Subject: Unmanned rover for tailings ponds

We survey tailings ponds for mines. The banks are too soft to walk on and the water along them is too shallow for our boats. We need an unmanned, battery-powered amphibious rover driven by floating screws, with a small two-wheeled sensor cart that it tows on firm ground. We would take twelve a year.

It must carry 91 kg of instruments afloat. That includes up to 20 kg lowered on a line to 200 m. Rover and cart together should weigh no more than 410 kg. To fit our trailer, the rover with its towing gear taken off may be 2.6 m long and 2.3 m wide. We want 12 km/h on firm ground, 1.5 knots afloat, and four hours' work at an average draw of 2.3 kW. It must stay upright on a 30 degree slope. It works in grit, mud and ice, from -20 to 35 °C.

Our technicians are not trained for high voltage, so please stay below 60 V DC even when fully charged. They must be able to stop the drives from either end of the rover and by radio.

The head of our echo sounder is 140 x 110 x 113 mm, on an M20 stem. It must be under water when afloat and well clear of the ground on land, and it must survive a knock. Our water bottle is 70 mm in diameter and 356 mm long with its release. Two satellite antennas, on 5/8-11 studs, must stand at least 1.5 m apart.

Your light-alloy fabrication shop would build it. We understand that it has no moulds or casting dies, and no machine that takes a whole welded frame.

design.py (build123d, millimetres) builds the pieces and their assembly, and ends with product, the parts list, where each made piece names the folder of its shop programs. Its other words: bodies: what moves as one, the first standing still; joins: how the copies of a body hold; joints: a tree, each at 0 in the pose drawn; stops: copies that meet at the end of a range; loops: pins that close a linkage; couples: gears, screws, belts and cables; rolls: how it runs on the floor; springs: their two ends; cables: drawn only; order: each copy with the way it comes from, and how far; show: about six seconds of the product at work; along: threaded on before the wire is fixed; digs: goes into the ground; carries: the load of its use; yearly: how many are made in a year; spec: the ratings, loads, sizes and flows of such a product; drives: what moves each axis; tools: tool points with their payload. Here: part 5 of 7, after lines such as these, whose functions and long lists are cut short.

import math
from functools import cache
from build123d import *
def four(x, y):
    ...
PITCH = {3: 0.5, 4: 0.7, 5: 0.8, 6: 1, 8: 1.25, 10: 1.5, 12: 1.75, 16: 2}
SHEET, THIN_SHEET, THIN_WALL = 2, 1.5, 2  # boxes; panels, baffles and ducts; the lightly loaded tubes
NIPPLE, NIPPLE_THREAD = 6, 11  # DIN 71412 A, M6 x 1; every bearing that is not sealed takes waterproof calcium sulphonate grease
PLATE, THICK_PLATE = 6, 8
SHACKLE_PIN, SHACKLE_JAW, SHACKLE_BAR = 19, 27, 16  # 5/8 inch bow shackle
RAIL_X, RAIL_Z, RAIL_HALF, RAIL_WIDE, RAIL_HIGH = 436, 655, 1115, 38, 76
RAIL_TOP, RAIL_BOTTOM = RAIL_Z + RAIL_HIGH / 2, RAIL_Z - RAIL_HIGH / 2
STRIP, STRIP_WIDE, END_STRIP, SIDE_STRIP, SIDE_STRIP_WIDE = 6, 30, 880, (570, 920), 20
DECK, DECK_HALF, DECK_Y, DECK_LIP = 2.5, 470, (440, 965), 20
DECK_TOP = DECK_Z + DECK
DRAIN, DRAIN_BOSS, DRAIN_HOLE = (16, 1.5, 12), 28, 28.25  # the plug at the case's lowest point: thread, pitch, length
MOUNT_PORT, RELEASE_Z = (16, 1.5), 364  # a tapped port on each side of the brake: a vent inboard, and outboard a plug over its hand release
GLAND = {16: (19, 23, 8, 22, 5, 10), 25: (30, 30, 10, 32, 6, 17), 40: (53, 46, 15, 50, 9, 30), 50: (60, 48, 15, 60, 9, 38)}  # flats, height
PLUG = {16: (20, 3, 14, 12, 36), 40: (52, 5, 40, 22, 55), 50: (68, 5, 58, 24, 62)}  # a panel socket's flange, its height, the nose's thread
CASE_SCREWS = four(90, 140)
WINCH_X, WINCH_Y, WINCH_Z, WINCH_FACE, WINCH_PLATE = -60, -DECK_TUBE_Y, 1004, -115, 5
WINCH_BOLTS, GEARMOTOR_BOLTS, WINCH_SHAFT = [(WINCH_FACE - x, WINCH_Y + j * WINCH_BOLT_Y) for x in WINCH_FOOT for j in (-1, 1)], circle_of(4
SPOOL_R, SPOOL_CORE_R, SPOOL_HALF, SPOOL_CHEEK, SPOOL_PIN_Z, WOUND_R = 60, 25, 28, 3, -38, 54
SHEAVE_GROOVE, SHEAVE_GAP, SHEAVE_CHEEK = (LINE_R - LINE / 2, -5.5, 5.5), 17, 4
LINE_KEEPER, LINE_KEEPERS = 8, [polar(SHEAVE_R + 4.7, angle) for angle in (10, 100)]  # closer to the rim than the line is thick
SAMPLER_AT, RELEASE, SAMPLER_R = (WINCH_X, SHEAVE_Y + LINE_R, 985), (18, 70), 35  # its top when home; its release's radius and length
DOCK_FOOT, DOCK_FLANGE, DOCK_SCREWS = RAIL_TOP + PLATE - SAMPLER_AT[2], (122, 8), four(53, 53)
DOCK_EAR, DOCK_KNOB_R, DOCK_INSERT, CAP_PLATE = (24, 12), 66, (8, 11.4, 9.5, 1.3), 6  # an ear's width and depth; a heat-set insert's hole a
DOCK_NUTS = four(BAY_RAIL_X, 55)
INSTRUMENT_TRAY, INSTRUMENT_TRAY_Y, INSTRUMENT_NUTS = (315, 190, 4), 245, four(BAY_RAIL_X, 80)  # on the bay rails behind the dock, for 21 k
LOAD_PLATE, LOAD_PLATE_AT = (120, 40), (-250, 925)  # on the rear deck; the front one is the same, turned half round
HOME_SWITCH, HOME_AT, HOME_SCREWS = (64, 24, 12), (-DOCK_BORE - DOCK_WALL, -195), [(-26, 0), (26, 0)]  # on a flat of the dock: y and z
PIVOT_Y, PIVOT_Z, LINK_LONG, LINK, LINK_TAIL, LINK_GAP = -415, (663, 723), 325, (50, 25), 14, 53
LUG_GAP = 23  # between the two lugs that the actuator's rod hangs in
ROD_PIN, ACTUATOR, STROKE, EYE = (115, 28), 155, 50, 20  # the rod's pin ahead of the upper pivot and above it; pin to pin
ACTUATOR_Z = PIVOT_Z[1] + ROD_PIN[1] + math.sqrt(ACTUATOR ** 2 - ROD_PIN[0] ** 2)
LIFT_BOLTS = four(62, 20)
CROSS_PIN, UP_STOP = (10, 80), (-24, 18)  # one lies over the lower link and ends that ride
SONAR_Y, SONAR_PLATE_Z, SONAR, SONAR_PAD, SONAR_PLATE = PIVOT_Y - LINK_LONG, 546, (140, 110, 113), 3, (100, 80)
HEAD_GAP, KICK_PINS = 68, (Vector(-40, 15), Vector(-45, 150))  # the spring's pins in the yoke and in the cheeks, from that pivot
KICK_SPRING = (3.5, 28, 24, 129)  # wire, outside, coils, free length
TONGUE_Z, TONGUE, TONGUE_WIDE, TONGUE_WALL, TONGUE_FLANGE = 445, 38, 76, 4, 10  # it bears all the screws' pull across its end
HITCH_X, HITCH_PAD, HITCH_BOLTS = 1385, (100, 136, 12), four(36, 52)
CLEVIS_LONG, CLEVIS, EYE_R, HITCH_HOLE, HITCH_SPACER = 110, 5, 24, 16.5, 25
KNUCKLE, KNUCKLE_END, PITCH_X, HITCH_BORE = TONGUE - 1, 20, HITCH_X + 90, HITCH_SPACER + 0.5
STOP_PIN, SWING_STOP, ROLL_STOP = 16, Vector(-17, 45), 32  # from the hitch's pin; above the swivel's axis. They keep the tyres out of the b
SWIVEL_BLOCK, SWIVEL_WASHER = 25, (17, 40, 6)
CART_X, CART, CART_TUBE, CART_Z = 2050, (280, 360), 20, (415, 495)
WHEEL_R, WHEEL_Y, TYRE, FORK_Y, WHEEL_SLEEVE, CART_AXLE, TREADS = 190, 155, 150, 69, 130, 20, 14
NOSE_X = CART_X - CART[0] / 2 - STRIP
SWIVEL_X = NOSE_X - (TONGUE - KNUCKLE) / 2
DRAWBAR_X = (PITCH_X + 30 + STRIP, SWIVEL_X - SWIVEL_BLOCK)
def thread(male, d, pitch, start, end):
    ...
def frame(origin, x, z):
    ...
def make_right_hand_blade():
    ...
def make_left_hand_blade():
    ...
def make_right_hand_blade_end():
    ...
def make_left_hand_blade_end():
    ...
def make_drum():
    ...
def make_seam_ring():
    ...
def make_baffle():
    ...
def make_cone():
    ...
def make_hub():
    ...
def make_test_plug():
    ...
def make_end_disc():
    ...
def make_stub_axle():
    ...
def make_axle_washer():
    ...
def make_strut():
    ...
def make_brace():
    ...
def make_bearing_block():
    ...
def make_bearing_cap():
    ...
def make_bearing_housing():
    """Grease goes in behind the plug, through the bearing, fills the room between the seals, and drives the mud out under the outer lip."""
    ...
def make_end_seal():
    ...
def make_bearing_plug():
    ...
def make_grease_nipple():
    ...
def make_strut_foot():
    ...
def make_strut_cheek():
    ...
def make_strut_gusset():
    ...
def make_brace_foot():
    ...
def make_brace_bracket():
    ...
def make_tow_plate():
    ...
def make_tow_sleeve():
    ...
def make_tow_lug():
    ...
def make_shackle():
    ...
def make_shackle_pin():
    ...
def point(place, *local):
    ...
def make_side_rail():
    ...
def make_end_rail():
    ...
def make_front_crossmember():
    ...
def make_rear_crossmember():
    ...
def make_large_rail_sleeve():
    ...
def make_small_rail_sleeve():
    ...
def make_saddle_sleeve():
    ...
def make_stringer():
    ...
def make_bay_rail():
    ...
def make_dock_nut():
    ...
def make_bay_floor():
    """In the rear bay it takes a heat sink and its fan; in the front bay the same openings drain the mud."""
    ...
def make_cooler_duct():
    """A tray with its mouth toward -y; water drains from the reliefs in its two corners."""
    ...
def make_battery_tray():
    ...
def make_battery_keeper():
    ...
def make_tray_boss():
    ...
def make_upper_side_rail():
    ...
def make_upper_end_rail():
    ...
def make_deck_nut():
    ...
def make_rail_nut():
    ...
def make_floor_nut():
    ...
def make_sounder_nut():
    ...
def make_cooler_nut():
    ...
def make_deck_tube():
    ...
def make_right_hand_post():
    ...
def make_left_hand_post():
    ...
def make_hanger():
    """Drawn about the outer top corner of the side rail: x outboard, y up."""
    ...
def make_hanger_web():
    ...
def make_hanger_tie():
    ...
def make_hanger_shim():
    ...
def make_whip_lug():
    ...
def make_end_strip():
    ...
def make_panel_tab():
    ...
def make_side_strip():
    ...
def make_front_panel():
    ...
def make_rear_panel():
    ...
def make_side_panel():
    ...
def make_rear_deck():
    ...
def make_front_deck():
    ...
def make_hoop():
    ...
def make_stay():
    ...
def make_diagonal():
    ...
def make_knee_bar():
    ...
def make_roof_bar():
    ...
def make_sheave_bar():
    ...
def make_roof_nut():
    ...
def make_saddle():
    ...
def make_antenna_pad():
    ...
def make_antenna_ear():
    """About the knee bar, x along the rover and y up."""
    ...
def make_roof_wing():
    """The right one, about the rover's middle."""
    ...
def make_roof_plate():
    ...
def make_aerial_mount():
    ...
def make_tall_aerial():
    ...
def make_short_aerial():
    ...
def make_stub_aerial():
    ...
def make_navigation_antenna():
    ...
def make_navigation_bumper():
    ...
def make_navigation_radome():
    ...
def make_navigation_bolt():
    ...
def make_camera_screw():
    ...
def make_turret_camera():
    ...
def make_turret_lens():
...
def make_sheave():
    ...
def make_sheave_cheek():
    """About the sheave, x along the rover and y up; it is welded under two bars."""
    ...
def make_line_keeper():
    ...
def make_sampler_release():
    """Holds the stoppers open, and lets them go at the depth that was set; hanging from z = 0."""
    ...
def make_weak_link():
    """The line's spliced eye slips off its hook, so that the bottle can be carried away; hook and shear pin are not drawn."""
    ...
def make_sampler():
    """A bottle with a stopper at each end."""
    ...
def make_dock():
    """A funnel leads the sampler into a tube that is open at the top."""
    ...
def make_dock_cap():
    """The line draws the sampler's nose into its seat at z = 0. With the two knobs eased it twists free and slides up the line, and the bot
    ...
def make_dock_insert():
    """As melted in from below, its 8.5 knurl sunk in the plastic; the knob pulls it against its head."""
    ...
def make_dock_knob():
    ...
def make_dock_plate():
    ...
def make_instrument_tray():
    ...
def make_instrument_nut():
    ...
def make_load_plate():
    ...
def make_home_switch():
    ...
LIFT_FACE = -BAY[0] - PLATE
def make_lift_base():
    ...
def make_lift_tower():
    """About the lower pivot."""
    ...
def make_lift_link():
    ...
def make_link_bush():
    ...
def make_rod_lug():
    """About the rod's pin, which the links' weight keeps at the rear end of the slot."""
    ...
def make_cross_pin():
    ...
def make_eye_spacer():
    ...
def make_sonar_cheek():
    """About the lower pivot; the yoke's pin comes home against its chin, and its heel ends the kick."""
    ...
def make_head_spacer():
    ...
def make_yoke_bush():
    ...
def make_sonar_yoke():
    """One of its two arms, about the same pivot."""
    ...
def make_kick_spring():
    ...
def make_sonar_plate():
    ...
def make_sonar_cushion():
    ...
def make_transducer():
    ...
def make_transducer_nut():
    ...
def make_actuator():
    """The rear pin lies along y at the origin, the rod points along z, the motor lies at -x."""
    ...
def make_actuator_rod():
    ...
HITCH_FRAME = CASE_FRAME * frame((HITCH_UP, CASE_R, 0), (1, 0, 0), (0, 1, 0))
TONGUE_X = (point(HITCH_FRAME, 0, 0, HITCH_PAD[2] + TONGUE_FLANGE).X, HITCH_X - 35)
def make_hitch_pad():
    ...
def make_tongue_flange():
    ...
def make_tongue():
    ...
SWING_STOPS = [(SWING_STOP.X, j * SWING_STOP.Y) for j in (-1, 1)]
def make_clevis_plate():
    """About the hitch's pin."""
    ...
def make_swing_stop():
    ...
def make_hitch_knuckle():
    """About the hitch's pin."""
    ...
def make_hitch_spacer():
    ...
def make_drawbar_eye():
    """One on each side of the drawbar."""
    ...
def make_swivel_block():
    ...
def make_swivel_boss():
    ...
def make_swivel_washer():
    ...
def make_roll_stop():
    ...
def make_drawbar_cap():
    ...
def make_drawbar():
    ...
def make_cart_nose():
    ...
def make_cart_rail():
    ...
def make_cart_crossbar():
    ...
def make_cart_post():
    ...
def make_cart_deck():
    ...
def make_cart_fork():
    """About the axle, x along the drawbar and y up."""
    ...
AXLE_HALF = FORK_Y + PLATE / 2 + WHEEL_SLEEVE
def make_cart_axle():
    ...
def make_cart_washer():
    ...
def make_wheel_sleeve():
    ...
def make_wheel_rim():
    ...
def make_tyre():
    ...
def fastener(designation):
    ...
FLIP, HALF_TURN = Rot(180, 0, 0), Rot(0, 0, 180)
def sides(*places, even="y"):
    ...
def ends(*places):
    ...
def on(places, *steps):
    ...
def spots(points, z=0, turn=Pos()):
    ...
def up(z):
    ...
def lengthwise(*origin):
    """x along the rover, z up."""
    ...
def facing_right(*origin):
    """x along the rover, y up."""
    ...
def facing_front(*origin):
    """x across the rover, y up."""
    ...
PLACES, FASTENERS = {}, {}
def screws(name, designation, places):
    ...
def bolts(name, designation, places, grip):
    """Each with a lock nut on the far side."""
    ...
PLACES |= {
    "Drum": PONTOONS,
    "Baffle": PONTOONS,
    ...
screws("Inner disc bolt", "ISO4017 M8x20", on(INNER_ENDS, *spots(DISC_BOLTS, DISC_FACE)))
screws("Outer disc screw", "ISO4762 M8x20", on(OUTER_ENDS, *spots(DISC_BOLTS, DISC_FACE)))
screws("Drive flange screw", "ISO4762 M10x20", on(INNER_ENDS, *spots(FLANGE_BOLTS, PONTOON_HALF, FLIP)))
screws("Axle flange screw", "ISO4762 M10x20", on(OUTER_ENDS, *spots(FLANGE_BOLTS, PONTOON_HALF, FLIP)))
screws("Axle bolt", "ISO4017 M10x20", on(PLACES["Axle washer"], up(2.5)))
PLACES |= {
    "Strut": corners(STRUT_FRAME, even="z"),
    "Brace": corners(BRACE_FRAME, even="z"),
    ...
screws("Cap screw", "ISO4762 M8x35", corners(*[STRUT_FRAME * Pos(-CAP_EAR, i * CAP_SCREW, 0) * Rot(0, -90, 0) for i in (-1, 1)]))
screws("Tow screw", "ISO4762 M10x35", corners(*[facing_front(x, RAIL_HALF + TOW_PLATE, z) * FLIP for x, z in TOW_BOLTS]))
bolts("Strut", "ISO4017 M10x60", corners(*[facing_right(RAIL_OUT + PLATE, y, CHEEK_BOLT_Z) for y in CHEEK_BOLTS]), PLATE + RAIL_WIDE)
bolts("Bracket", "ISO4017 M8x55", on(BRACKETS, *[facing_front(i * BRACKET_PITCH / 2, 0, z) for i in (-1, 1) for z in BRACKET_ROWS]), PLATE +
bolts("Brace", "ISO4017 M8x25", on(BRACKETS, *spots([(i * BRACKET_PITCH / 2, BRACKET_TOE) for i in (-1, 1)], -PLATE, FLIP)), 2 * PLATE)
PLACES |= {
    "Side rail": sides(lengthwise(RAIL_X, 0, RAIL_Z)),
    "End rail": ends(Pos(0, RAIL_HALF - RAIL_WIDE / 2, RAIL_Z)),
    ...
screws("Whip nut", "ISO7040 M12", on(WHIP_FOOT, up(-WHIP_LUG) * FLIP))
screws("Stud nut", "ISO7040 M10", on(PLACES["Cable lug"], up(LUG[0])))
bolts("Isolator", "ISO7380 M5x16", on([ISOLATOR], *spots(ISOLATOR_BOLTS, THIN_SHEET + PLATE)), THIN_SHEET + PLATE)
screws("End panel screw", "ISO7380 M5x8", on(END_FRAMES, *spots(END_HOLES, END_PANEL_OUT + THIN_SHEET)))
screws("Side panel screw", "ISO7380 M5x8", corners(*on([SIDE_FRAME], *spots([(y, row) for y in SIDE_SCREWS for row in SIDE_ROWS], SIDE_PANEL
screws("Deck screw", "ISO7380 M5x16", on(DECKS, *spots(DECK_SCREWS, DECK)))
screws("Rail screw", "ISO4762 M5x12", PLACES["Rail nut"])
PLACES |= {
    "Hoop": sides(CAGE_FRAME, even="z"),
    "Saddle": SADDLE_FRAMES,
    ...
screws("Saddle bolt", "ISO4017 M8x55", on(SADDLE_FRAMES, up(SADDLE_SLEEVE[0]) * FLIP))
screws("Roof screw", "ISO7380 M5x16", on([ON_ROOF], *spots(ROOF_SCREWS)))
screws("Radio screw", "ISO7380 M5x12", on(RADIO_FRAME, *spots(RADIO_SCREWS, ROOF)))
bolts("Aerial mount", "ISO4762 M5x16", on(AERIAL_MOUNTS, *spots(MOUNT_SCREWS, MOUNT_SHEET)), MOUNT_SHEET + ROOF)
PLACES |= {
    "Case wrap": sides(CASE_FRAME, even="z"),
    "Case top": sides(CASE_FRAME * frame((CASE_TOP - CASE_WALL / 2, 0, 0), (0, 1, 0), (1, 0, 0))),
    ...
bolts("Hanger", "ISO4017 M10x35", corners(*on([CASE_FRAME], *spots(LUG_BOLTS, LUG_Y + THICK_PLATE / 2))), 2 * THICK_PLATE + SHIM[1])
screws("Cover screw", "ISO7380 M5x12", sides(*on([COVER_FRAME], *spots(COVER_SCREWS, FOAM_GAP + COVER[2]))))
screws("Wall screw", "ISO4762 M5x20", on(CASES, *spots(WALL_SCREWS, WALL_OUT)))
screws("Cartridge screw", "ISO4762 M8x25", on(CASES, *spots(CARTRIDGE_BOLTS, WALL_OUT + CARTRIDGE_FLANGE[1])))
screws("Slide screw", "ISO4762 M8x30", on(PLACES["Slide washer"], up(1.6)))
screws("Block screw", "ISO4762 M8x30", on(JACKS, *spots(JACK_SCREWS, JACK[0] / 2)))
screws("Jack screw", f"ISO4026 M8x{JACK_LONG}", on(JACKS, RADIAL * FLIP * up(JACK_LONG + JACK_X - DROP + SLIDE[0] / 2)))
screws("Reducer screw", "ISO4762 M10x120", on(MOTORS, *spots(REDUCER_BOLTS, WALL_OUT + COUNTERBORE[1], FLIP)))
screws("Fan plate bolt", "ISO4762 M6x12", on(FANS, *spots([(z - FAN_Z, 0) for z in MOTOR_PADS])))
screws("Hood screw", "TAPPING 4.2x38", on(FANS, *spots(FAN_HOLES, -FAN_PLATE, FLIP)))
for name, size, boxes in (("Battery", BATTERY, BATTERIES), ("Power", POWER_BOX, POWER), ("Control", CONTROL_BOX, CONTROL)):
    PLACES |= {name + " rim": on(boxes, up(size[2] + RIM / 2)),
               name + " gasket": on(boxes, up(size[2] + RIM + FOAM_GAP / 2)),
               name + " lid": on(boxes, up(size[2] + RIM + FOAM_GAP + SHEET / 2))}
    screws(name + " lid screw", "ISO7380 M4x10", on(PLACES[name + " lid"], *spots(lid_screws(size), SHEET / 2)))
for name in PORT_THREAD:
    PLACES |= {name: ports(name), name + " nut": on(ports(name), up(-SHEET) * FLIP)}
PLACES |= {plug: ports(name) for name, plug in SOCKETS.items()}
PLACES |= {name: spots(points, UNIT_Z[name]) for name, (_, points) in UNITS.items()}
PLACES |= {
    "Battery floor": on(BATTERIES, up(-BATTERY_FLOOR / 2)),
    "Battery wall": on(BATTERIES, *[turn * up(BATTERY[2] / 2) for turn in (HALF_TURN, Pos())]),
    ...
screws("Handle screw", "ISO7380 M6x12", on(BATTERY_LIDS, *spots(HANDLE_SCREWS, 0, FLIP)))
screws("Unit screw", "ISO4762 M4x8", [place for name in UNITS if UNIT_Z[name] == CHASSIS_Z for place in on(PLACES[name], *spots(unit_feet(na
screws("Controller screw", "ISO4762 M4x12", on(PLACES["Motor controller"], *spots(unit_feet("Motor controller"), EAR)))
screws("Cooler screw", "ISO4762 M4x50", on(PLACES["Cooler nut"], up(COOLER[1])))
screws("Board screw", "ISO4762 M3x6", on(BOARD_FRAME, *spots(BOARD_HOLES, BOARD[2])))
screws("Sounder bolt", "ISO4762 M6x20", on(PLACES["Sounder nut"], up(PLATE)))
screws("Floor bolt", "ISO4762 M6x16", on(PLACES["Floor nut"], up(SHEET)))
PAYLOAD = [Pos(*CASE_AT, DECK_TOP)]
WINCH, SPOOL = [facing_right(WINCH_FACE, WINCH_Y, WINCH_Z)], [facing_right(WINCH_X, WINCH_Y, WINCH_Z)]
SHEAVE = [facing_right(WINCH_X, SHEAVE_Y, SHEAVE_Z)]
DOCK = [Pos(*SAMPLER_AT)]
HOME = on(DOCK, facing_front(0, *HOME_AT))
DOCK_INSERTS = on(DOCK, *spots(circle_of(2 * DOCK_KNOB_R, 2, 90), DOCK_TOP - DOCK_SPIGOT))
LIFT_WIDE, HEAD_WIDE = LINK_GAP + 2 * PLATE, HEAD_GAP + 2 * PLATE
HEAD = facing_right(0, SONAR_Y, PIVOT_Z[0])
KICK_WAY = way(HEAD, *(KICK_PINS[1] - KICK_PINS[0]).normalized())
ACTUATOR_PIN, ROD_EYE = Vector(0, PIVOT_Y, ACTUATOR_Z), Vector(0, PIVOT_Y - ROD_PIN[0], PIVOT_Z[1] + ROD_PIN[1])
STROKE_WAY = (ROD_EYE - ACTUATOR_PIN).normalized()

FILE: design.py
ACTUATOR_FRAME = [frame(ACTUATOR_PIN, (0, -STROKE_WAY.Z, STROKE_WAY.Y), STROKE_WAY)]
TRANSDUCER = [Pos(0, SONAR_Y, SONAR_PLATE_Z - SONAR_PAD)]

PLACES |= {
    "Payload case": PAYLOAD,
    "Payload handle": PAYLOAD,
    "Winch bracket": WINCH,
    "Winch motor": WINCH,
    "Winch shaft": WINCH,
    "Spool": SPOOL,
    "Wound line": SPOOL,
    "Spool pin": on(SPOOL, up(SPOOL_PIN_Z) * Rot(90, 0, 0)),
    "Sheave": SHEAVE,
    "Sheave cheek": on(SHEAVE, *[up(i * (SHEAVE_GAP + SHEAVE_CHEEK) / 2) for i in (-1, 1)]),
    "Line keeper": on(SHEAVE, *spots(LINE_KEEPERS)),
    "Sampler": DOCK,
    "Sampler release": DOCK,
    "Dock": DOCK,
    "Dock cap": DOCK,
    "Dock insert": on(DOCK_INSERTS, up(-DOCK_EAR[1]) * FLIP),
    "Dock knob": on(DOCK_INSERTS, up(CAP_PLATE)),
    "Weak link": DOCK,
    "Dock plate": [Pos(0, SAMPLER_AT[1], RAIL_TOP + PLATE / 2)],
    "Dock nut": on([Pos(0, SAMPLER_AT[1], RAIL_TOP)], *spots(DOCK_NUTS)),
    "Instrument tray": [Pos(0, INSTRUMENT_TRAY_Y, RAIL_TOP + INSTRUMENT_TRAY[2] / 2)],
    "Instrument nut": on([Pos(0, INSTRUMENT_TRAY_Y, RAIL_TOP)], *spots(INSTRUMENT_NUTS)),
    "Load plate": ends(Pos(*LOAD_PLATE_AT, DECK_TOP + THIN_SHEET / 2)),
    "Home switch": on(HOME, up(HOME_SWITCH[2] / 2)),
    "Lift base": [facing_front(0, LIFT_FACE + PLATE / 2, RAIL_Z)],
    "Lift tower": sides(facing_right((LINK_GAP + PLATE) / 2, PIVOT_Y, PIVOT_Z[0]), even="z"),
    "Lift link": [lengthwise(0, PIVOT_Y - LINK_LONG / 2, z) for z in PIVOT_Z],
    "Link bush": [place for z in PIVOT_Z for place in sides(*[facing_right(LINK[0] / 2, y, z) for y in (PIVOT_Y, SONAR_Y)])],
    "Rod lug": sides(facing_right((LUG_GAP + PLATE) / 2, ROD_EYE.Y, ROD_EYE.Z), even="z"),
    "Eye spacer": sides(facing_right(EYE / 2 + 0.25, PIVOT_Y, ACTUATOR_Z)),
    "Actuator": ACTUATOR_FRAME,
    "Actuator rod": ACTUATOR_FRAME,
    "Sonar cheek": sides(HEAD * up((HEAD_GAP + PLATE) / 2), even="z"),
    "Head spacer": sides(facing_right(LINK_GAP / 2 - 0.25, SONAR_Y, PIVOT_Z[1])),
    "Sonar yoke": sides(HEAD * up((LINK_GAP + PLATE) / 2), even="z"),
    "Yoke bush": sides(HEAD * up(LIFT_WIDE / 2)),
    "Cross pin": [facing_right(0, PIVOT_Y, PIVOT_Z[0]) * Pos(*UP_STOP), *[HEAD * Pos(pin) for pin in KICK_PINS]],
    "Kick spring": [frame(point(HEAD, *KICK_PINS[0]) - KICK_WAY * (CROSS_PIN[0] + KICK_SPRING[0]) / 2, KICK_WAY.cross(Vector(1, 0, 0)), KICK_WAY)],
    "Sonar plate": on(TRANSDUCER, up(SONAR_PAD + PLATE / 2)),
    "Sonar cushion": on(TRANSDUCER, up(SONAR_PAD / 2)),
    "Transducer": TRANSDUCER,
    "Transducer nut": on(TRANSDUCER, up(SONAR_PAD + PLATE)),
}
screws("Payload screw", "ISO7380 M6x12", on(PAYLOAD, *spots(CASE_SCREWS, -DECK, FLIP)))
screws("Winch screw", "ISO4762 M6x16", spots(WINCH_BOLTS, DECK_TOP + WINCH_PLATE))
screws("Gearmotor screw", "ISO4762 M5x12", on(WINCH, *spots(GEARMOTOR_BOLTS, WINCH_PLATE)))
screws("Dock plate screw", "ISO7380 M5x16", on(PLACES["Dock nut"], up(PLATE)))
screws("Instrument tray screw", "ISO7380 M5x16", on(PLACES["Instrument nut"], up(INSTRUMENT_TRAY[2])))
screws("Dock screw", "ISO7380 M5x16", on(DOCK, *spots(DOCK_SCREWS, DOCK_FOOT + DOCK_FLANGE[1])))
screws("Switch screw", "TAPPING 4.2x22", on(HOME, *spots(HOME_SCREWS, HOME_SWITCH[2])))
bolts("Sheave", "ISO7379 M8x25", on(SHEAVE, up(SHEAVE_GAP / 2 + SHEAVE_CHEEK)), SHEAVE_GAP + 2 * SHEAVE_CHEEK)
bolts("Lift", "ISO4017 M8x55", on(PLACES["Lift base"], *spots(LIFT_BOLTS, PLATE / 2)), PLATE + RAIL_WIDE)
bolts("Tower", "ISO7379 M8x65", [facing_right(LIFT_WIDE / 2, PIVOT_Y, z) for z in PIVOT_Z], LIFT_WIDE)
bolts("Head", "ISO7379 M8x80", [facing_right(HEAD_WIDE / 2, SONAR_Y, z) for z in PIVOT_Z], HEAD_WIDE)
bolts("Actuator", "ISO7379 M8x65", [facing_right(LIFT_WIDE / 2, PIVOT_Y, ACTUATOR_Z)], LIFT_WIDE)
bolts("Rod", "ISO7379 M8x35", [facing_right(LUG_GAP / 2 + PLATE, ROD_EYE.Y, ROD_EYE.Z)], LUG_GAP + 2 * PLATE)

# ---- Hitch and cart
CART_HALF = ((CART[0] - CART_TUBE) / 2, (CART[1] - CART_TUBE) / 2)
CART_WHEELS = [frame((CART_X, j * WHEEL_Y, WHEEL_R), (1, 0, 0), (0, j, 0)) for j in (-1, 1)]
HITCH, PITCH_PIN, SWIVEL = Pos(HITCH_X, 0, TONGUE_Z), facing_front(PITCH_X, 0, TONGUE_Z), facing_right(SWIVEL_X, 0, TONGUE_Z)
PLACES |= {
    "Hitch pad": [HITCH_FRAME * up(HITCH_PAD[2] / 2)],
    "Tongue flange": [HITCH_FRAME * up(HITCH_PAD[2] + TONGUE_FLANGE / 2)],
    "Tongue": [Pos(TONGUE_X[0], 0, TONGUE_Z)],
    "Clevis plate": [HITCH * up(k * (TONGUE + CLEVIS) / 2) for k in (-1, 1)],
    "Swing stop": on([HITCH], *spots(SWING_STOPS)),
    "Hitch knuckle": [HITCH],
    "Hitch spacer": [HITCH, PITCH_PIN, SWIVEL * up(TONGUE / 2)],
    "Drawbar eye": [PITCH_PIN * up(k * (TONGUE + CLEVIS) / 2) for k in (-1, 1)],
    "Drawbar cap": [facing_right(DRAWBAR_X[0] - STRIP / 2, 0, TONGUE_Z)],
    "Drawbar": [Pos(sum(DRAWBAR_X) / 2, 0, TONGUE_Z)],
    "Swivel block": [SWIVEL * up(-SWIVEL_BLOCK / 2)],
    "Swivel boss": [SWIVEL * up(TONGUE / 2)],
    "Swivel washer": [SWIVEL * up(TONGUE)],
    "Roll stop": [facing_right(NOSE_X - STRIP / 2, 0, TONGUE_Z + ROLL_STOP)],
    "Cart nose": [facing_right(NOSE_X + STRIP / 2, 0, sum(CART_Z) / 2)],
    "Cart rail": [Pos(CART_X, j * CART_HALF[1], z) for z in CART_Z for j in (-1, 1)],
    "Cart crossbar": [lengthwise(CART_X + i * CART_HALF[0], 0, z) for z in CART_Z for i in (-1, 1)],
    "Cart post": [Pos(CART_X + x, y, sum(CART_Z) / 2) * Rot(0, 90, 0) for x, y in four(*CART_HALF)],
    "Cart deck": [Pos(CART_X, 0, CART_Z[1] + (CART_TUBE + SHEET) / 2)],
    "Cart fork": [facing_front(CART_X, j * FORK_Y, WHEEL_R) for j in (-1, 1)],
    "Cart axle": [facing_front(CART_X, 0, WHEEL_R)],
    "Wheel sleeve": CART_WHEELS,
    "Wheel rim": CART_WHEELS,
    "Tyre": CART_WHEELS,
    "Cart washer": on(CART_WHEELS, up(AXLE_HALF - WHEEL_Y)),
}
screws("Tongue bolt", "ISO4017 M8x20", on([HITCH_FRAME], *spots(HITCH_BOLTS, HITCH_PAD[2] + TONGUE_FLANGE)))
screws("Swivel bolt", "ISO4017 M16x70", on(PLACES["Swivel washer"], up(SWIVEL_WASHER[2])))
screws("Wheel bolt", "ISO4017 M8x20", on(PLACES["Cart washer"], up(1.5)))
bolts("Hitch", "ISO4017 M16x70", on([HITCH, PITCH_PIN], up(TONGUE / 2 + CLEVIS)), TONGUE + 2 * CLEVIS)


def set_out(name, piece):
    return [place * piece for place in PLACES[name]]


if __name__ == "__main__":
    assembly = Compound(children=[
        *set_out("Drum", make_drum()),  # Drum
        *set_out("Baffle", make_baffle()),  # Baffle
        *set_out("Seam ring", make_seam_ring()),  # Seam ring
        *set_out("Cone", make_cone()),  # Cone
        *set_out("Hub", make_hub()),  # Hub
        *set_out("Right-hand blade", make_right_hand_blade()),  # Right-hand blade
        *set_out("Left-hand blade", make_left_hand_blade()),  # Left-hand blade
        *set_out("Right-hand blade end", make_right_hand_blade_end()),  # Right-hand blade end
        *set_out("Left-hand blade end", make_left_hand_blade_end()),  # Left-hand blade end
        *set_out("Test plug", make_test_plug()),  # Test plug
        *set_out("End disc", make_end_disc()),  # End disc
        *set_out("Stub axle", make_stub_axle()),  # Stub axle
        *set_out("End bearing inner", make_end_bearing_inner()),  # End bearing inner
        *set_out("End bearing outer", make_end_bearing_outer()),  # End bearing outer
        *set_out("Axle washer", make_axle_washer()),  # Axle washer
        *set_out("Inner disc bolt", fastener(FASTENERS["Inner disc bolt"])),  # Inner disc bolt
        *set_out("Outer disc screw", fastener(FASTENERS["Outer disc screw"])),  # Outer disc screw
        *set_out("Drive flange screw", fastener(FASTENERS["Drive flange screw"])),  # Drive flange screw
        *set_out("Axle flange screw", fastener(FASTENERS["Axle flange screw"])),  # Axle flange screw
        *set_out("Axle bolt", fastener(FASTENERS["Axle bolt"])),  # Axle bolt
        *set_out("Strut", make_strut()),  # Strut
        *set_out("Brace", make_brace()),  # Brace
        *set_out("Bearing block", make_bearing_block()),  # Bearing block
        *set_out("Bearing cap", make_bearing_cap()),  # Bearing cap
        *set_out("Bearing housing", make_bearing_housing()),  # Bearing housing
        *set_out("End seal", make_end_seal()),  # End seal
        *set_out("Bearing plug", make_bearing_plug()),  # Bearing plug
        *set_out("Strut foot", make_strut_foot()),  # Strut foot
        *set_out("Strut cheek", make_strut_cheek()),  # Strut cheek
        *set_out("Strut gusset", make_strut_gusset()),  # Strut gusset
        *set_out("Brace foot", make_brace_foot()),  # Brace foot
        *set_out("Brace bracket", make_brace_bracket()),  # Brace bracket
        *set_out("Tow plate", make_tow_plate()),  # Tow plate
        *set_out("Tow sleeve", make_tow_sleeve()),  # Tow sleeve
        *set_out("Tow screw", fastener(FASTENERS["Tow screw"])),  # Tow screw
        *set_out("Tow lug", make_tow_lug()),  # Tow lug
        *set_out("Shackle", make_shackle()),  # Shackle
        *set_out("Shackle pin", make_shackle_pin()),  # Shackle pin
        *set_out("Cap screw", fastener(FASTENERS["Cap screw"])),  # Cap screw
        *set_out("Strut bolt", fastener(FASTENERS["Strut bolt"])),  # Strut bolt
        *set_out("Strut nut", fastener(FASTENERS["Strut nut"])),  # Strut nut
        *set_out("Bracket bolt", fastener(FASTENERS["Bracket bolt"])),  # Bracket bolt
        *set_out("Bracket nut", fastener(FASTENERS["Bracket nut"])),  # Bracket nut
        *set_out("Brace bolt", fastener(FASTENERS["Brace bolt"])),  # Brace bolt
        *set_out("Brace nut", fastener(FASTENERS["Brace nut"])),  # Brace nut
        *set_out("Side rail", make_side_rail()),  # Side rail
        *set_out("End rail", make_end_rail()),  # End rail
        *set_out("Front crossmember", make_front_crossmember()),  # Front crossmember
        *set_out("Rear crossmember", make_rear_crossmember()),  # Rear crossmember
        *set_out("Large rail sleeve", make_large_rail_sleeve()),  # Large rail sleeve
        *set_out("Small rail sleeve", make_small_rail_sleeve()),  # Small rail sleeve
        *set_out("Stringer", make_stringer()),  # Stringer
        *set_out("Bay rail", make_bay_rail()),  # Bay rail
        *set_out("Bay floor", make_bay_floor()),  # Bay floor
        *set_out("Cooler duct", make_cooler_duct()),  # Cooler duct
        *set_out("Cooler nut", make_cooler_nut()),  # Cooler nut
        *set_out("Battery tray", make_battery_tray()),  # Battery tray
        *set_out("Right-hand post", make_right_hand_post()),  # Right-hand post
        *set_out("Left-hand post", make_left_hand_post()),  # Left-hand post
        *set_out("Hanger", make_hanger()),  # Hanger
        *set_out("Hanger web", make_hanger_web()),  # Hanger web
        *set_out("Hanger tie", make_hanger_tie()),  # Hanger tie
        *set_out("Upper side rail", make_upper_side_rail()),  # Upper side rail
        *set_out("Upper end rail", make_upper_end_rail()),  # Upper end rail
        *set_out("Deck tube", make_deck_tube()),  # Deck tube
        *set_out("Whip lug", make_whip_lug()),  # Whip lug
        *set_out("End strip", make_end_strip()),  # End strip
        *set_out("Panel tab", make_panel_tab()),  # Panel tab
        *set_out("Side strip", make_side_strip()),  # Side strip
        *set_out("Deck nut", make_deck_nut()),  # Deck nut
        *set_out("Rail nut", make_rail_nut()),  # Rail nut
        *set_out("Winch lug", make_winch_lug()),  # Winch lug
        *set_out("Front panel", make_front_panel()),  # Front panel
        *set_out("Rear panel", make_rear_panel()),  # Rear panel
        *set_out("Side panel", make_side_panel()),  # Side panel
        *set_out("Front deck", make_front_deck()),  # Front deck
        *set_out("Rear deck", make_rear_deck()),  # Rear deck
        *set_out("Stop button", make_stop_button()),  # Stop button
        *set_out("Stop contacts", make_stop_contacts()),  # Stop contacts
        *set_out("Isolator knob", make_isolator_knob()),  # Isolator knob
        *set_out("Isolator", make_isolator()),  # Isolator
        *set_out("Cable lug", make_cable_lug()),  # Cable lug
        *set_out("Stud nut", fastener(FASTENERS["Stud nut"])),  # Stud nut
        *set_out("Isolator bolt", fastener(FASTENERS["Isolator bolt"])),  # Isolator bolt
        *set_out("Isolator nut", fastener(FASTENERS["Isolator nut"])),  # Isolator nut
        *set_out("Whip spring", make_whip_spring()),  # Whip spring
        *set_out("Whip", make_whip()),  # Whip
        *set_out("Flag", make_flag()),  # Flag
        *set_out("Whip nut", fastener(FASTENERS["Whip nut"])),  # Whip nut
        *set_out("End panel screw", fastener(FASTENERS["End panel screw"])),  # End panel screw
        *set_out("Side panel screw", fastener(FASTENERS["Side panel screw"])),  # Side panel screw
        *set_out("Deck screw", fastener(FASTENERS["Deck screw"])),  # Deck screw
        *set_out("Rail screw", fastener(FASTENERS["Rail screw"])),  # Rail screw
        *set_out("Hoop", make_hoop()),  # Hoop
        *set_out("Saddle", make_saddle()),  # Saddle
        *set_out("Saddle sleeve", make_saddle_sleeve()),  # Saddle sleeve
        *set_out("Stay", make_stay()),  # Stay
        *set_out("Diagonal", make_diagonal()),  # Diagonal
        *set_out("Knee bar", make_knee_bar()),  # Knee bar
        *set_out("Roof bar", make_roof_bar()),  # Roof bar
        *set_out("Sheave bar", make_sheave_bar()),  # Sheave bar
        *set_out("Antenna pad", make_antenna_pad()),  # Antenna pad
        *set_out("Antenna ear", make_antenna_ear()),  # Antenna ear
        *set_out("Roof wing", make_roof_wing()),  # Roof wing
        *set_out("Roof plate", make_roof_plate()),  # Roof plate
        *set_out("Roof nut", make_roof_nut()),  # Roof nut
        *set_out("Aerial mount", make_aerial_mount()),  # Aerial mount
        *set_out("Tall aerial", make_tall_aerial()),  # Tall aerial
        *set_out("Short aerial", make_short_aerial()),  # Short aerial
        *set_out("Stub aerial", make_stub_aerial()),  # Stub aerial
        *set_out("Aerial nut", make_aerial_nut()),  # Aerial nut
        *set_out("Navigation antenna", make_navigation_antenna()),  # Navigation antenna
        *set_out("Navigation bumper", make_navigation_bumper()),  # Navigation bumper
        *set_out("Navigation radome", make_navigation_radome()),  # Navigation radome
        *set_out("Navigation bolt", make_navigation_bolt()),  # Navigation bolt
        *set_out("Turret camera", make_turret_camera()),  # Turret camera
        *set_out("Turret lens", make_turret_lens()),  # Turret lens
        *set_out("Small camera", make_small_camera()),  # Small camera
        *set_out("Small lens", make_small_lens()),  # Small lens
        *set_out("Camera screw", make_camera_screw()),  # Camera screw
        *set_out("Radio", make_radio()),  # Radio
        *set_out("Saddle bolt", fastener(FASTENERS["Saddle bolt"])),  # Saddle bolt
        *set_out("Roof screw", fastener(FASTENERS["Roof screw"])),  # Roof screw
        *set_out("Radio screw", fastener(FASTENERS["Radio screw"])),  # Radio screw
        *set_out("Aerial mount bolt", fastener(FASTENERS["Aerial mount bolt"])),  # Aerial mount bolt
        *set_out("Aerial mount nut", fastener(FASTENERS["Aerial mount nut"])),  # Aerial mount nut
        *set_out("Case wrap", make_case_wrap()),  # Case wrap
        *set_out("Case top", make_case_top()),  # Case top
        *set_out("Case ring", make_case_ring()),  # Case ring
        *set_out("Case lug", make_case_lug()),  # Case lug
        *set_out("Hanger shim", make_hanger_shim()),  # Hanger shim
        *set_out("Case vent", make_case_vent()),  # Case vent
        *set_out("Case vent nut", make_case_vent_nut()),  # Case vent nut
        *set_out("Cover frame", make_cover_frame()),  # Cover frame
        *set_out("Cover gasket", make_cover_gasket()),  # Cover gasket
        *set_out("Case cover", make_case_cover()),  # Case cover
        *set_out("Drain boss", make_drain_boss()),  # Drain boss
        *set_out("Drain plug", make_drain_plug()),  # Drain plug
        *set_out("Dowel", make_dowel()),  # Dowel
        *set_out("Case wall", make_case_wall()),  # Case wall
        *set_out("Cartridge", make_cartridge()),  # Cartridge
        *set_out("Cartridge ring", make_cartridge_ring()),  # Cartridge ring
        *set_out("Main bearing outer", make_main_bearing_outer()),  # Main bearing outer
        *set_out("Main bearing inner", make_main_bearing_inner()),  # Main bearing inner
        *set_out("Bore clip", make_bore_clip()),  # Bore clip
        *set_out("Bearing spacer", make_bearing_spacer()),  # Bearing spacer
        *set_out("Grease nipple", make_grease_nipple()),  # Grease nipple
        *set_out("Shaft seal", make_shaft_seal()),  # Shaft seal
        *set_out("Screw shaft", make_screw_shaft()),  # Screw shaft
        *set_out("Wheel key", make_wheel_key()),  # Wheel key
        *set_out("Chain wheel", make_chain_wheel()),  # Chain wheel
        *set_out("Shaft nut", make_shaft_nut()),  # Shaft nut
        *set_out("Nut set screw", make_nut_set_screw()),  # Nut set screw
        *set_out("Chain", make_chain()),  # Chain
        *set_out("Slide plate", make_slide_plate()),  # Slide plate
        *set_out("Slide ring", make_slide_ring()),  # Slide ring
        *set_out("Slide washer", make_slide_washer()),  # Slide washer
        *set_out("Jack block", make_jack_block()),  # Jack block
        *set_out("Jack nut", make_jack_nut()),  # Jack nut
        *set_out("Bell housing", make_bell_housing()),  # Bell housing
        *set_out("Bell ring", make_bell_ring()),  # Bell ring
        *set_out("Roller bearing inner", make_roller_bearing_inner()),  # Roller bearing inner
        *set_out("Roller bearing outer", make_roller_bearing_outer()),  # Roller bearing outer
        *set_out("Pinion bearing inner", make_pinion_bearing_inner()),  # Pinion bearing inner
        *set_out("Pinion bearing outer", make_pinion_bearing_outer()),  # Pinion bearing outer
        *set_out("Pinion shaft", make_pinion_shaft()),  # Pinion shaft
        *set_out("Pinion key", make_pinion_key()),  # Pinion key
        *set_out("Chain pinion", make_chain_pinion()),  # Chain pinion
        *set_out("Circlip", make_circlip()),  # Circlip
        *set_out("Reducer case", make_reducer_case()),  # Reducer case
        *set_out("Reducer ring gear", make_reducer_ring_gear()),  # Reducer ring gear
        *set_out("Reducer output", make_reducer_output()),  # Reducer output
        *set_out("Reducer input", make_reducer_input()),  # Reducer input
        *set_out("Motor mount", make_motor_mount()),  # Motor mount
        *set_out("Mount ring", make_mount_ring()),  # Mount ring
        *set_out("Brake plug", make_brake_plug()),  # Brake plug
        *set_out("Brake vent", make_brake_vent()),  # Brake vent
        *set_out("Motor front bell", make_motor_front_bell()),  # Motor front bell
        *set_out("Motor stator", make_motor_stator()),  # Motor stator
        *set_out("Motor rear bell", make_motor_rear_bell()),  # Motor rear bell
        *set_out("Motor rotor", make_motor_rotor()),  # Motor rotor
        *set_out("Motor brake", make_motor_brake()),  # Motor brake
        *set_out("Motor encoder", make_motor_encoder()),  # Motor encoder
        *set_out("Motor screw", make_motor_screw()),  # Motor screw
        *set_out("Fan plate", make_fan_plate()),  # Fan plate
        *set_out("Fan", make_fan()),  # Fan
        *set_out("Fan hood", make_fan_hood()),  # Fan hood
        *set_out("Hanger bolt", fastener(FASTENERS["Hanger bolt"])),  # Hanger bolt
        *set_out("Hanger nut", fastener(FASTENERS["Hanger nut"])),  # Hanger nut
        *set_out("Cover screw", fastener(FASTENERS["Cover screw"])),  # Cover screw
        *set_out("Wall screw", fastener(FASTENERS["Wall screw"])),  # Wall screw
        *set_out("Cartridge screw", fastener(FASTENERS["Cartridge screw"])),  # Cartridge screw
        *set_out("Slide screw", fastener(FASTENERS["Slide screw"])),  # Slide screw
        *set_out("Block screw", fastener(FASTENERS["Block screw"])),  # Block screw
        *set_out("Jack screw", fastener(FASTENERS["Jack screw"])),  # Jack screw
        *set_out("Reducer screw", fastener(FASTENERS["Reducer screw"])),  # Reducer screw
        *set_out("Fan plate bolt", fastener(FASTENERS["Fan plate bolt"])),  # Fan plate bolt
        *set_out("Hood screw", fastener(FASTENERS["Hood screw"])),  # Hood screw
        *set_out("Battery rim", make_battery_rim()),  # Battery rim
        *set_out("Battery gasket", make_battery_gasket()),  # Battery gasket
        *set_out("Battery lid", make_battery_lid()),  # Battery lid
        *set_out("Battery lid screw", fastener(FASTENERS["Battery lid screw"])),  # Battery lid screw
        *set_out("Power rim", make_power_rim()),  # Power rim
        *set_out("Power gasket", make_power_gasket()),  # Power gasket
        *set_out("Power lid", make_power_lid()),  # Power lid
        *set_out("Power lid screw", fastener(FASTENERS["Power lid screw"])),  # Power lid screw
        *set_out("Control rim", make_control_rim()),  # Control rim
        *set_out("Control gasket", make_control_gasket()),  # Control gasket
        *set_out("Control lid", make_control_lid()),  # Control lid
        *set_out("Control lid screw", fastener(FASTENERS["Control lid screw"])),  # Control lid screw
        *set_out("Power gland", make_power_gland()),  # Power gland
        *set_out("Power gland nut", make_power_gland_nut()),  # Power gland nut
        *set_out("Box vent", make_box_vent()),  # Box vent
        *set_out("Box vent nut", make_box_vent_nut()),  # Box vent nut
        *set_out("Small socket", make_small_socket()),  # Small socket
        *set_out("Small socket nut", make_small_socket_nut()),  # Small socket nut
        *set_out("Small plug", make_small_plug()),  # Small plug
        *set_out("Motor socket", make_motor_socket()),  # Motor socket
        *set_out("Motor socket nut", make_motor_socket_nut()),  # Motor socket nut
        *set_out("Motor plug", make_motor_plug()),  # Motor plug
        *set_out("Conduit socket", make_conduit_socket()),  # Conduit socket
        *set_out("Conduit socket nut", make_conduit_socket_nut()),  # Conduit socket nut
        *set_out("Conduit plug", make_conduit_plug()),  # Conduit plug
        *set_out("Motor controller", make_motor_controller()),  # Motor controller
        *set_out("Fuse block", make_fuse_block()),  # Fuse block
        *set_out("Contactor", make_contactor()),  # Contactor
        *set_out("Safety relay", make_safety_relay()),  # Safety relay
        *set_out("Motor bus", make_motor_bus()),  # Motor bus
        *set_out("Converter", make_converter()),  # Converter
        *set_out("Computer", make_computer()),  # Computer
        *set_out("Payload driver", make_payload_driver()),  # Payload driver
        *set_out("Shunt regulator", make_shunt_regulator()),  # Shunt regulator
        *set_out("Battery floor", make_battery_floor()),  # Battery floor
        *set_out("Battery wall", make_battery_wall()),  # Battery wall
        *set_out("Battery pad", make_battery_pad()),  # Battery pad
        *set_out("Cell pack", make_cell_pack()),  # Cell pack
        *set_out("Pack cushion", make_pack_cushion()),  # Pack cushion
        *set_out("Battery socket", make_battery_socket()),  # Battery socket
        *set_out("Battery socket nut", make_battery_socket_nut()),  # Battery socket nut
        *set_out("Battery plug", make_battery_plug()),  # Battery plug
        *set_out("Battery vent", make_battery_vent()),  # Battery vent
        *set_out("Battery vent nut", make_battery_vent_nut()),  # Battery vent nut
        *set_out("Battery keeper", make_battery_keeper()),  # Battery keeper
        *set_out("Tray boss", make_tray_boss()),  # Tray boss
        *set_out("Battery handle", make_battery_handle()),  # Battery handle
        *set_out("Battery knob", make_battery_knob()),  # Battery knob
        *set_out("Power tub", make_power_tub()),  # Power tub
        *set_out("Power chassis", make_power_chassis()),  # Power chassis
        *set_out("Heat sink", make_heat_sink()),  # Heat sink
        *set_out("Cooler fan", make_cooler_fan()),  # Cooler fan
        *set_out("Control tub", make_control_tub()),  # Control tub

        *set_out("Control chassis", make_control_chassis()),  # Control chassis
        *set_out("Stop board", make_stop_board()),  # Stop board
        *set_out("Board standoff", make_board_standoff()),  # Board standoff
        *set_out("Sounder", make_sounder()),  # Sounder
        *set_out("Handle screw", fastener(FASTENERS["Handle screw"])),  # Handle screw
        *set_out("Unit screw", fastener(FASTENERS["Unit screw"])),  # Unit screw
        *set_out("Controller screw", fastener(FASTENERS["Controller screw"])),  # Controller screw
        *set_out("Cooler screw", fastener(FASTENERS["Cooler screw"])),  # Cooler screw
        *set_out("Board screw", fastener(FASTENERS["Board screw"])),  # Board screw
        *set_out("Sounder bolt", fastener(FASTENERS["Sounder bolt"])),  # Sounder bolt
        *set_out("Sounder nut", make_sounder_nut()),  # Sounder nut
        *set_out("Floor bolt", fastener(FASTENERS["Floor bolt"])),  # Floor bolt
        *set_out("Floor nut", make_floor_nut()),  # Floor nut
        *set_out("Payload case", make_payload_case()),  # Payload case
        *set_out("Payload handle", make_payload_handle()),  # Payload handle
        *set_out("Winch bracket", make_winch_bracket()),  # Winch bracket
        *set_out("Winch motor", make_winch_motor()),  # Winch motor
        *set_out("Winch shaft", make_winch_shaft()),  # Winch shaft
        *set_out("Spool", make_spool()),  # Spool
        *set_out("Wound line", make_wound_line()),  # Wound line
        *set_out("Spool pin", make_spool_pin()),  # Spool pin
        *set_out("Sheave", make_sheave()),  # Sheave
        *set_out("Sheave cheek", make_sheave_cheek()),  # Sheave cheek
        *set_out("Line keeper", make_line_keeper()),  # Line keeper
        *set_out("Sampler", make_sampler()),  # Sampler
        *set_out("Sampler release", make_sampler_release()),  # Sampler release
        *set_out("Weak link", make_weak_link()),  # Weak link
        *set_out("Dock", make_dock()),  # Dock
        *set_out("Dock cap", make_dock_cap()),  # Dock cap
        *set_out("Dock insert", make_dock_insert()),  # Dock insert
        *set_out("Dock knob", make_dock_knob()),  # Dock knob
        *set_out("Dock plate", make_dock_plate()),  # Dock plate
        *set_out("Dock nut", make_dock_nut()),  # Dock nut
        *set_out("Instrument tray", make_instrument_tray()),  # Instrument tray
        *set_out("Instrument nut", make_instrument_nut()),  # Instrument nut
        *set_out("Instrument tray screw", fastener(FASTENERS["Instrument tray screw"])),  # Instrument tray screw
        *set_out("Load plate", make_load_plate()),  # Load plate
        *set_out("Home switch", make_home_switch()),  # Home switch
        *set_out("Lift base", make_lift_base()),  # Lift base
        *set_out("Lift tower", make_lift_tower()),  # Lift tower
        *set_out("Lift link", make_lift_link()),  # Lift link
        *set_out("Link bush", make_link_bush()),  # Link bush
        *set_out("Rod lug", make_rod_lug()),  # Rod lug
        *set_out("Eye spacer", make_eye_spacer()),  # Eye spacer
        *set_out("Actuator", make_actuator()),  # Actuator
        *set_out("Actuator rod", make_actuator_rod()),  # Actuator rod
        *set_out("Sonar cheek", make_sonar_cheek()),  # Sonar cheek
        *set_out("Head spacer", make_head_spacer()),  # Head spacer
        *set_out("Yoke bush", make_yoke_bush()),  # Yoke bush
        *set_out("Sonar yoke", make_sonar_yoke()),  # Sonar yoke
        *set_out("Cross pin", make_cross_pin()),  # Cross pin
        *set_out("Kick spring", make_kick_spring()),  # Kick spring
        *set_out("Sonar plate", make_sonar_plate()),  # Sonar plate
        *set_out("Sonar cushion", make_sonar_cushion()),  # Sonar cushion
        *set_out("Transducer", make_transducer()),  # Transducer
        *set_out("Transducer nut", make_transducer_nut()),  # Transducer nut
        *set_out("Payload screw", fastener(FASTENERS["Payload screw"])),  # Payload screw
        *set_out("Winch screw", fastener(FASTENERS["Winch screw"])),  # Winch screw
        *set_out("Gearmotor screw", fastener(FASTENERS["Gearmotor screw"])),  # Gearmotor screw
        *set_out("Dock plate screw", fastener(FASTENERS["Dock plate screw"])),  # Dock plate screw
        *set_out("Dock screw", fastener(FASTENERS["Dock screw"])),  # Dock screw
        *set_out("Switch screw", fastener(FASTENERS["Switch screw"])),  # Switch screw
        *set_out("Sheave bolt", fastener(FASTENERS["Sheave bolt"])),  # Sheave bolt
        *set_out("Sheave nut", fastener(FASTENERS["Sheave nut"])),  # Sheave nut
        *set_out("Lift bolt", fastener(FASTENERS["Lift bolt"])),  # Lift bolt
        *set_out("Lift nut", fastener(FASTENERS["Lift nut"])),  # Lift nut
        *set_out("Tower bolt", fastener(FASTENERS["Tower bolt"])),  # Tower bolt
        *set_out("Tower nut", fastener(FASTENERS["Tower nut"])),  # Tower nut
        *set_out("Head bolt", fastener(FASTENERS["Head bolt"])),  # Head bolt
        *set_out("Head nut", fastener(FASTENERS["Head nut"])),  # Head nut
        *set_out("Actuator bolt", fastener(FASTENERS["Actuator bolt"])),  # Actuator bolt
        *set_out("Actuator nut", fastener(FASTENERS["Actuator nut"])),  # Actuator nut
        *set_out("Rod bolt", fastener(FASTENERS["Rod bolt"])),  # Rod bolt
        *set_out("Rod nut", fastener(FASTENERS["Rod nut"])),  # Rod nut
        *set_out("Hitch pad", make_hitch_pad()),  # Hitch pad
        *set_out("Tongue flange", make_tongue_flange()),  # Tongue flange
        *set_out("Tongue", make_tongue()),  # Tongue
        *set_out("Clevis plate", make_clevis_plate()),  # Clevis plate
        *set_out("Swing stop", make_swing_stop()),  # Swing stop
        *set_out("Hitch knuckle", make_hitch_knuckle()),  # Hitch knuckle
        *set_out("Hitch spacer", make_hitch_spacer()),  # Hitch spacer
        *set_out("Drawbar eye", make_drawbar_eye()),  # Drawbar eye
        *set_out("Drawbar cap", make_drawbar_cap()),  # Drawbar cap
        *set_out("Drawbar", make_drawbar()),  # Drawbar
        *set_out("Swivel block", make_swivel_block()),  # Swivel block
        *set_out("Swivel boss", make_swivel_boss()),  # Swivel boss
        *set_out("Swivel washer", make_swivel_washer()),  # Swivel washer
        *set_out("Roll stop", make_roll_stop()),  # Roll stop
        *set_out("Cart nose", make_cart_nose()),  # Cart nose
        *set_out("Cart rail", make_cart_rail()),  # Cart rail
        *set_out("Cart crossbar", make_cart_crossbar()),  # Cart crossbar
        *set_out("Cart post", make_cart_post()),  # Cart post
        *set_out("Cart deck", make_cart_deck()),  # Cart deck
        *set_out("Cart fork", make_cart_fork()),  # Cart fork
        *set_out("Cart axle", make_cart_axle()),  # Cart axle
        *set_out("Wheel sleeve", make_wheel_sleeve()),  # Wheel sleeve
        *set_out("Wheel rim", make_wheel_rim()),  # Wheel rim
        *set_out("Tyre", make_tyre()),  # Tyre
        *set_out("Cart washer", make_cart_washer()),  # Cart washer
        *set_out("Tongue bolt", fastener(FASTENERS["Tongue bolt"])),  # Tongue bolt
        *set_out("Swivel bolt", fastener(FASTENERS["Swivel bolt"])),  # Swivel bolt
        *set_out("Wheel bolt", fastener(FASTENERS["Wheel bolt"])),  # Wheel bolt
        *set_out("Hitch bolt", fastener(FASTENERS["Hitch bolt"])),  # Hitch bolt
        *set_out("Hitch nut", fastener(FASTENERS["Hitch nut"])),  # Hitch nut
    ])


# ==== Naming the copies


def every(*names):
    return [f"{name}-{k + 1}" for name in names for k in range(len(PLACES[name]))]


def share(k, of, *names):
    """The k-th of so many equal shares of each piece's copies."""
    return [copy for name in names for copy in every(name)[k * len(PLACES[name]) // of:(k + 1) * len(PLACES[name]) // of]]


def place_of(copy):
    name, number = copy.rsplit("-", 1)
    return PLACES[name][int(number) - 1]


def figures(vector):
    return [round(figure, 3) + 0 for figure in vector]


# ==== What is made, and what is bought

EXTRUSION, SHEET_METAL, STAINLESS = "aluminium 6061-T6", "aluminium 5052-H32", "stainless steel 316"
BARE, NAVY, GREY, BLACK, WHITE = "aluminium", "#151c33 paint", "#3b3640 paint", "#1b1b1d paint", "white plastic"
MADE = {
    ("aluminium 5083-H111", BARE): ["Drum", "Baffle", "Seam ring", "Cone", "Right-hand blade", "Left-hand blade", "Right-hand blade end", "Left-hand blade end"],
    (SHEET_METAL, BARE): ["Case wrap", "Case top", "Case cover", "Fan plate", "Instrument tray", "Load plate",
                          "Aerial mount", "Winch bracket", "Battery floor", "Battery wall", "Battery lid", "Power tub", "Power lid", "Power chassis", "Control tub", "Control lid",
                          "Control chassis", "Roof plate", "Hanger shim"],
    (EXTRUSION, BARE): ["Hub", "End disc", "Strut", "Brace", "Bearing block", "Bearing cap", "Strut foot", "Strut cheek", "Strut gusset", "Brace foot", "Tow plate", "Tow lug", "Case ring",
                        "Case lug", "Cover frame", "Case wall", "Cartridge", "Bell housing", "Motor mount", "Battery rim", "Power rim", "Control rim", "Spool", "Lift base", "Lift tower", "Lift link", "Rod lug",
                        "Sonar cheek", "Sonar plate", "Hitch pad", "Tongue flange", "Tongue", "Clevis plate", "Cart deck",
                        "Bearing housing", "Drain boss", "Slide plate", "Jack block", "Dock plate", "Sonar yoke", "Cross pin", "Swing stop", "Hitch knuckle"],
    (EXTRUSION, NAVY): ["Side rail", "End rail", "Front crossmember", "Rear crossmember", "Stringer", "Right-hand post", "Left-hand post", "Hanger", "Upper side rail", "Upper end rail",
                        "Deck tube", "Whip lug", "End strip", "Side strip", "Brace bracket", "Hoop", "Saddle", "Stay", "Diagonal", "Knee bar", "Roof bar", "Antenna pad", "Antenna ear",
                        "Large rail sleeve", "Small rail sleeve", "Saddle sleeve", "Winch lug", "Hanger web", "Hanger tie", "Battery keeper", "Tray boss",
                        "Tow sleeve", "Bay rail", "Panel tab", "Sheave bar", "Sheave cheek", "Line keeper"],
    (SHEET_METAL, NAVY): ["Bay floor", "Cooler duct", "Battery tray", "Roof wing", "Side panel"],
    (SHEET_METAL, GREY): ["Front panel", "Rear panel", "Front deck", "Rear deck"],
    (EXTRUSION, BLACK): ["Drawbar eye", "Drawbar cap", "Drawbar", "Cart nose", "Cart rail", "Cart crossbar", "Cart post", "Cart fork", "Cart axle", "Swivel block", "Swivel boss", "Roll stop"],
    (STAINLESS, "stainless steel"): ["Stub axle", "Screw shaft"],
    ("aluminium 6063-T6", BARE): ["Heat sink"],
    ("alloy steel 42CrMo4", "steel"): ["Pinion shaft", "Bearing spacer"],
    ("stainless steel 304", "stainless steel"): ["Kick spring"],
    ("acetal (POM)", WHITE): ["Sheave"],
    ("foam", "black rubber"): ["Cover gasket", "Battery gasket", "Power gasket", "Control gasket", "Pack cushion"],
    ("rubber EPDM", "black rubber"): ["Sonar cushion", "Battery pad"],
    ("PA12", WHITE): ["Fan hood"],
    ("PA12", "dark grey plastic"): ["Dock", "Dock cap"],
    ("FR4", "green plastic"): ["Stop board"],
}


def bought(what, material, finish, grams=None, threads=None, **more):
    return {"bought": what, "material": material, "finish": finish, **({"grams": grams} if grams else {}), **({"threads": threads} if threads else {}), **more}


def steel(what, grams=None, threads=None, **more):
    return bought(what, "steel", "steel", grams, threads, **more)


def stainless(what, grams=None, threads=None, **more):
    return bought(what, STAINLESS, "stainless steel", grams, threads, **more)


def gland_pair(name, size, what="cable gland"):
    return {name: bought(f"{what} M{size} x 1.5, IP68", "PA6", "black plastic", threads=[thread(True, size, 1.5, 0, -GLAND[size][2])]),
            name + " nut": bought(f"gland lock nut M{size} x 1.5", "PA6", "black plastic", threads=[thread(False, size, 1.5, 0, GLAND[size][4])])}


def connector(name, size, what, grams):
    """A panel socket with its nut, and its plug."""
    _, flange, nose, high, _ = PLUG[size]
    ring = lambda male: thread(male, nose, 1.5, flange, high)
    return {name + " socket": bought(f"touch-safe panel socket M{size} x 1.5, {what}, IP68", "PA6", "black plastic", grams[0], [thread(True, size, 1.5, 0, -GLAND[size][2]), ring(True)]),
            name + " socket nut": bought(f"lock nut M{size} x 1.5", "PA6", "black plastic", threads=[thread(False, size, 1.5, 0, GLAND[size][4])]),
            name + " plug": bought(f"keyed plug with screw ring and cord grip, {what}, IP68", "PA6", "black plastic", grams[1], [ring(False)])}


UNC = 25.4 / 11
AERIAL_STUD = [thread(True, 16, 1.058, 0, -14)]  # N-type bulkhead, 5/8-24
REDUCER = "planetary reducer, size 120, 20:1, 230 N m rated, 460 N m peak, sealed, NEMA 56C input"
MOTOR = "brushless motor 48 V 3 kW 3000 rpm, 9.5 N m at 75 A rated, 19 N m at 150 A peak, sealed, NEMA 56C face, shaft 81 long to pass the brake, with encoder and 24 V spring brake 16 N m with key release, both wired inside"
SHAFT_NUT, BOTTLE = "lock nut KMK 7, M35 x 1.5, with locking insert and set screw", "water sampling bottle 0.6 l with self-contained depth and timer release"
GNSS, SHACKLE = "multi-band satellite navigation antenna, 5/8-11 mount", "bow shackle 5/8 inch, 3.25 t, with screw pin"
TURRET_CAMERA, SMALL_CAMERA = "network turret camera, power over Ethernet 5 W, IP67", "wide-angle network camera, power over Ethernet 3 W, IP67"
STOP, ISOLATOR_SWITCH = "emergency stop button 22 mm, two opening contacts, 24 V 6 A, IP67", "battery isolator switch 80 V 600 A, flange mounting, M10 studs, IP66"
WHIP_FLAG, ORANGE_CASE = "glass-fibre safety whip 2.6 m with spring base and flag", "watertight instrument case with handle and M6 inserts"
GEARMOTOR, LINEAR = "geared DC motor 24 V 100 W 60 rpm, 14 N m rated, 28 N m peak, with brake and encoder, IP67", "electric linear actuator 24 V, 1500 N, 6 mm/s, stroke 50, self-locking, end switches, IP67"
CART_WHEEL = "pneumatic wheel 380 x 150 (15 x 6.00-6) with lug tread and ball bearings, bore 20"
BOUGHT = {
    "Test plug": stainless("screw plug DIN 908 M10 x 1 with seal", threads=[thread(True, 10, 1, 0, -8)]),
    **{name: steel("spherical roller bearing 22205 E C3, 25 x 52 x 18, packed with grease", grams) for name, grams in (("End bearing outer", 85), ("End bearing inner", 175))},
    "End seal": bought("rotary shaft seal 32 x 52 x 7 AS, NBR", "rubber NBR", "black rubber", 18),
    "Bearing plug": bought("sealing end cap 52 x 7, NBR on steel", "rubber NBR", "black rubber", 20),
    "Grease nipple": stainless("grease nipple DIN 71412 A M6 x 1", threads=[thread(True, NIPPLE, PITCH[NIPPLE], 0, -5.5)]),
    **dict.fromkeys(("Drain plug", "Brake plug"), stainless("screw plug DIN 908 M16 x 1.5 with seal", threads=[thread(True, *DRAIN[:2], 0, -DRAIN[2])])),
    "Brake vent": bought("pressure vent M16 x 1.5, IP68", "PA6", "black plastic", threads=[thread(True, *MOUNT_PORT, 0, -GLAND[16][2])]),
    "Dowel": stainless("dowel pin ISO 8734 6 x 14"),
    "Axle washer": stainless("large washer ISO 7093 M10"),
    "Shackle": bought(SHACKLE, "steel", "zinc steel", 450, [thread(False, SHACKLE_PIN, 2.54, (-SHACKLE_JAW / 2, 0, 0), (-SHACKLE_JAW / 2 - SHACKLE_BAR, 0, 0))]),
    "Shackle pin": bought(SHACKLE, "steel", "#c0281e paint", 170, [thread(True, SHACKLE_PIN, 2.54, -SHACKLE_JAW / 2 + 3, -SHACKLE_JAW / 2 - SHACKLE_BAR)]),
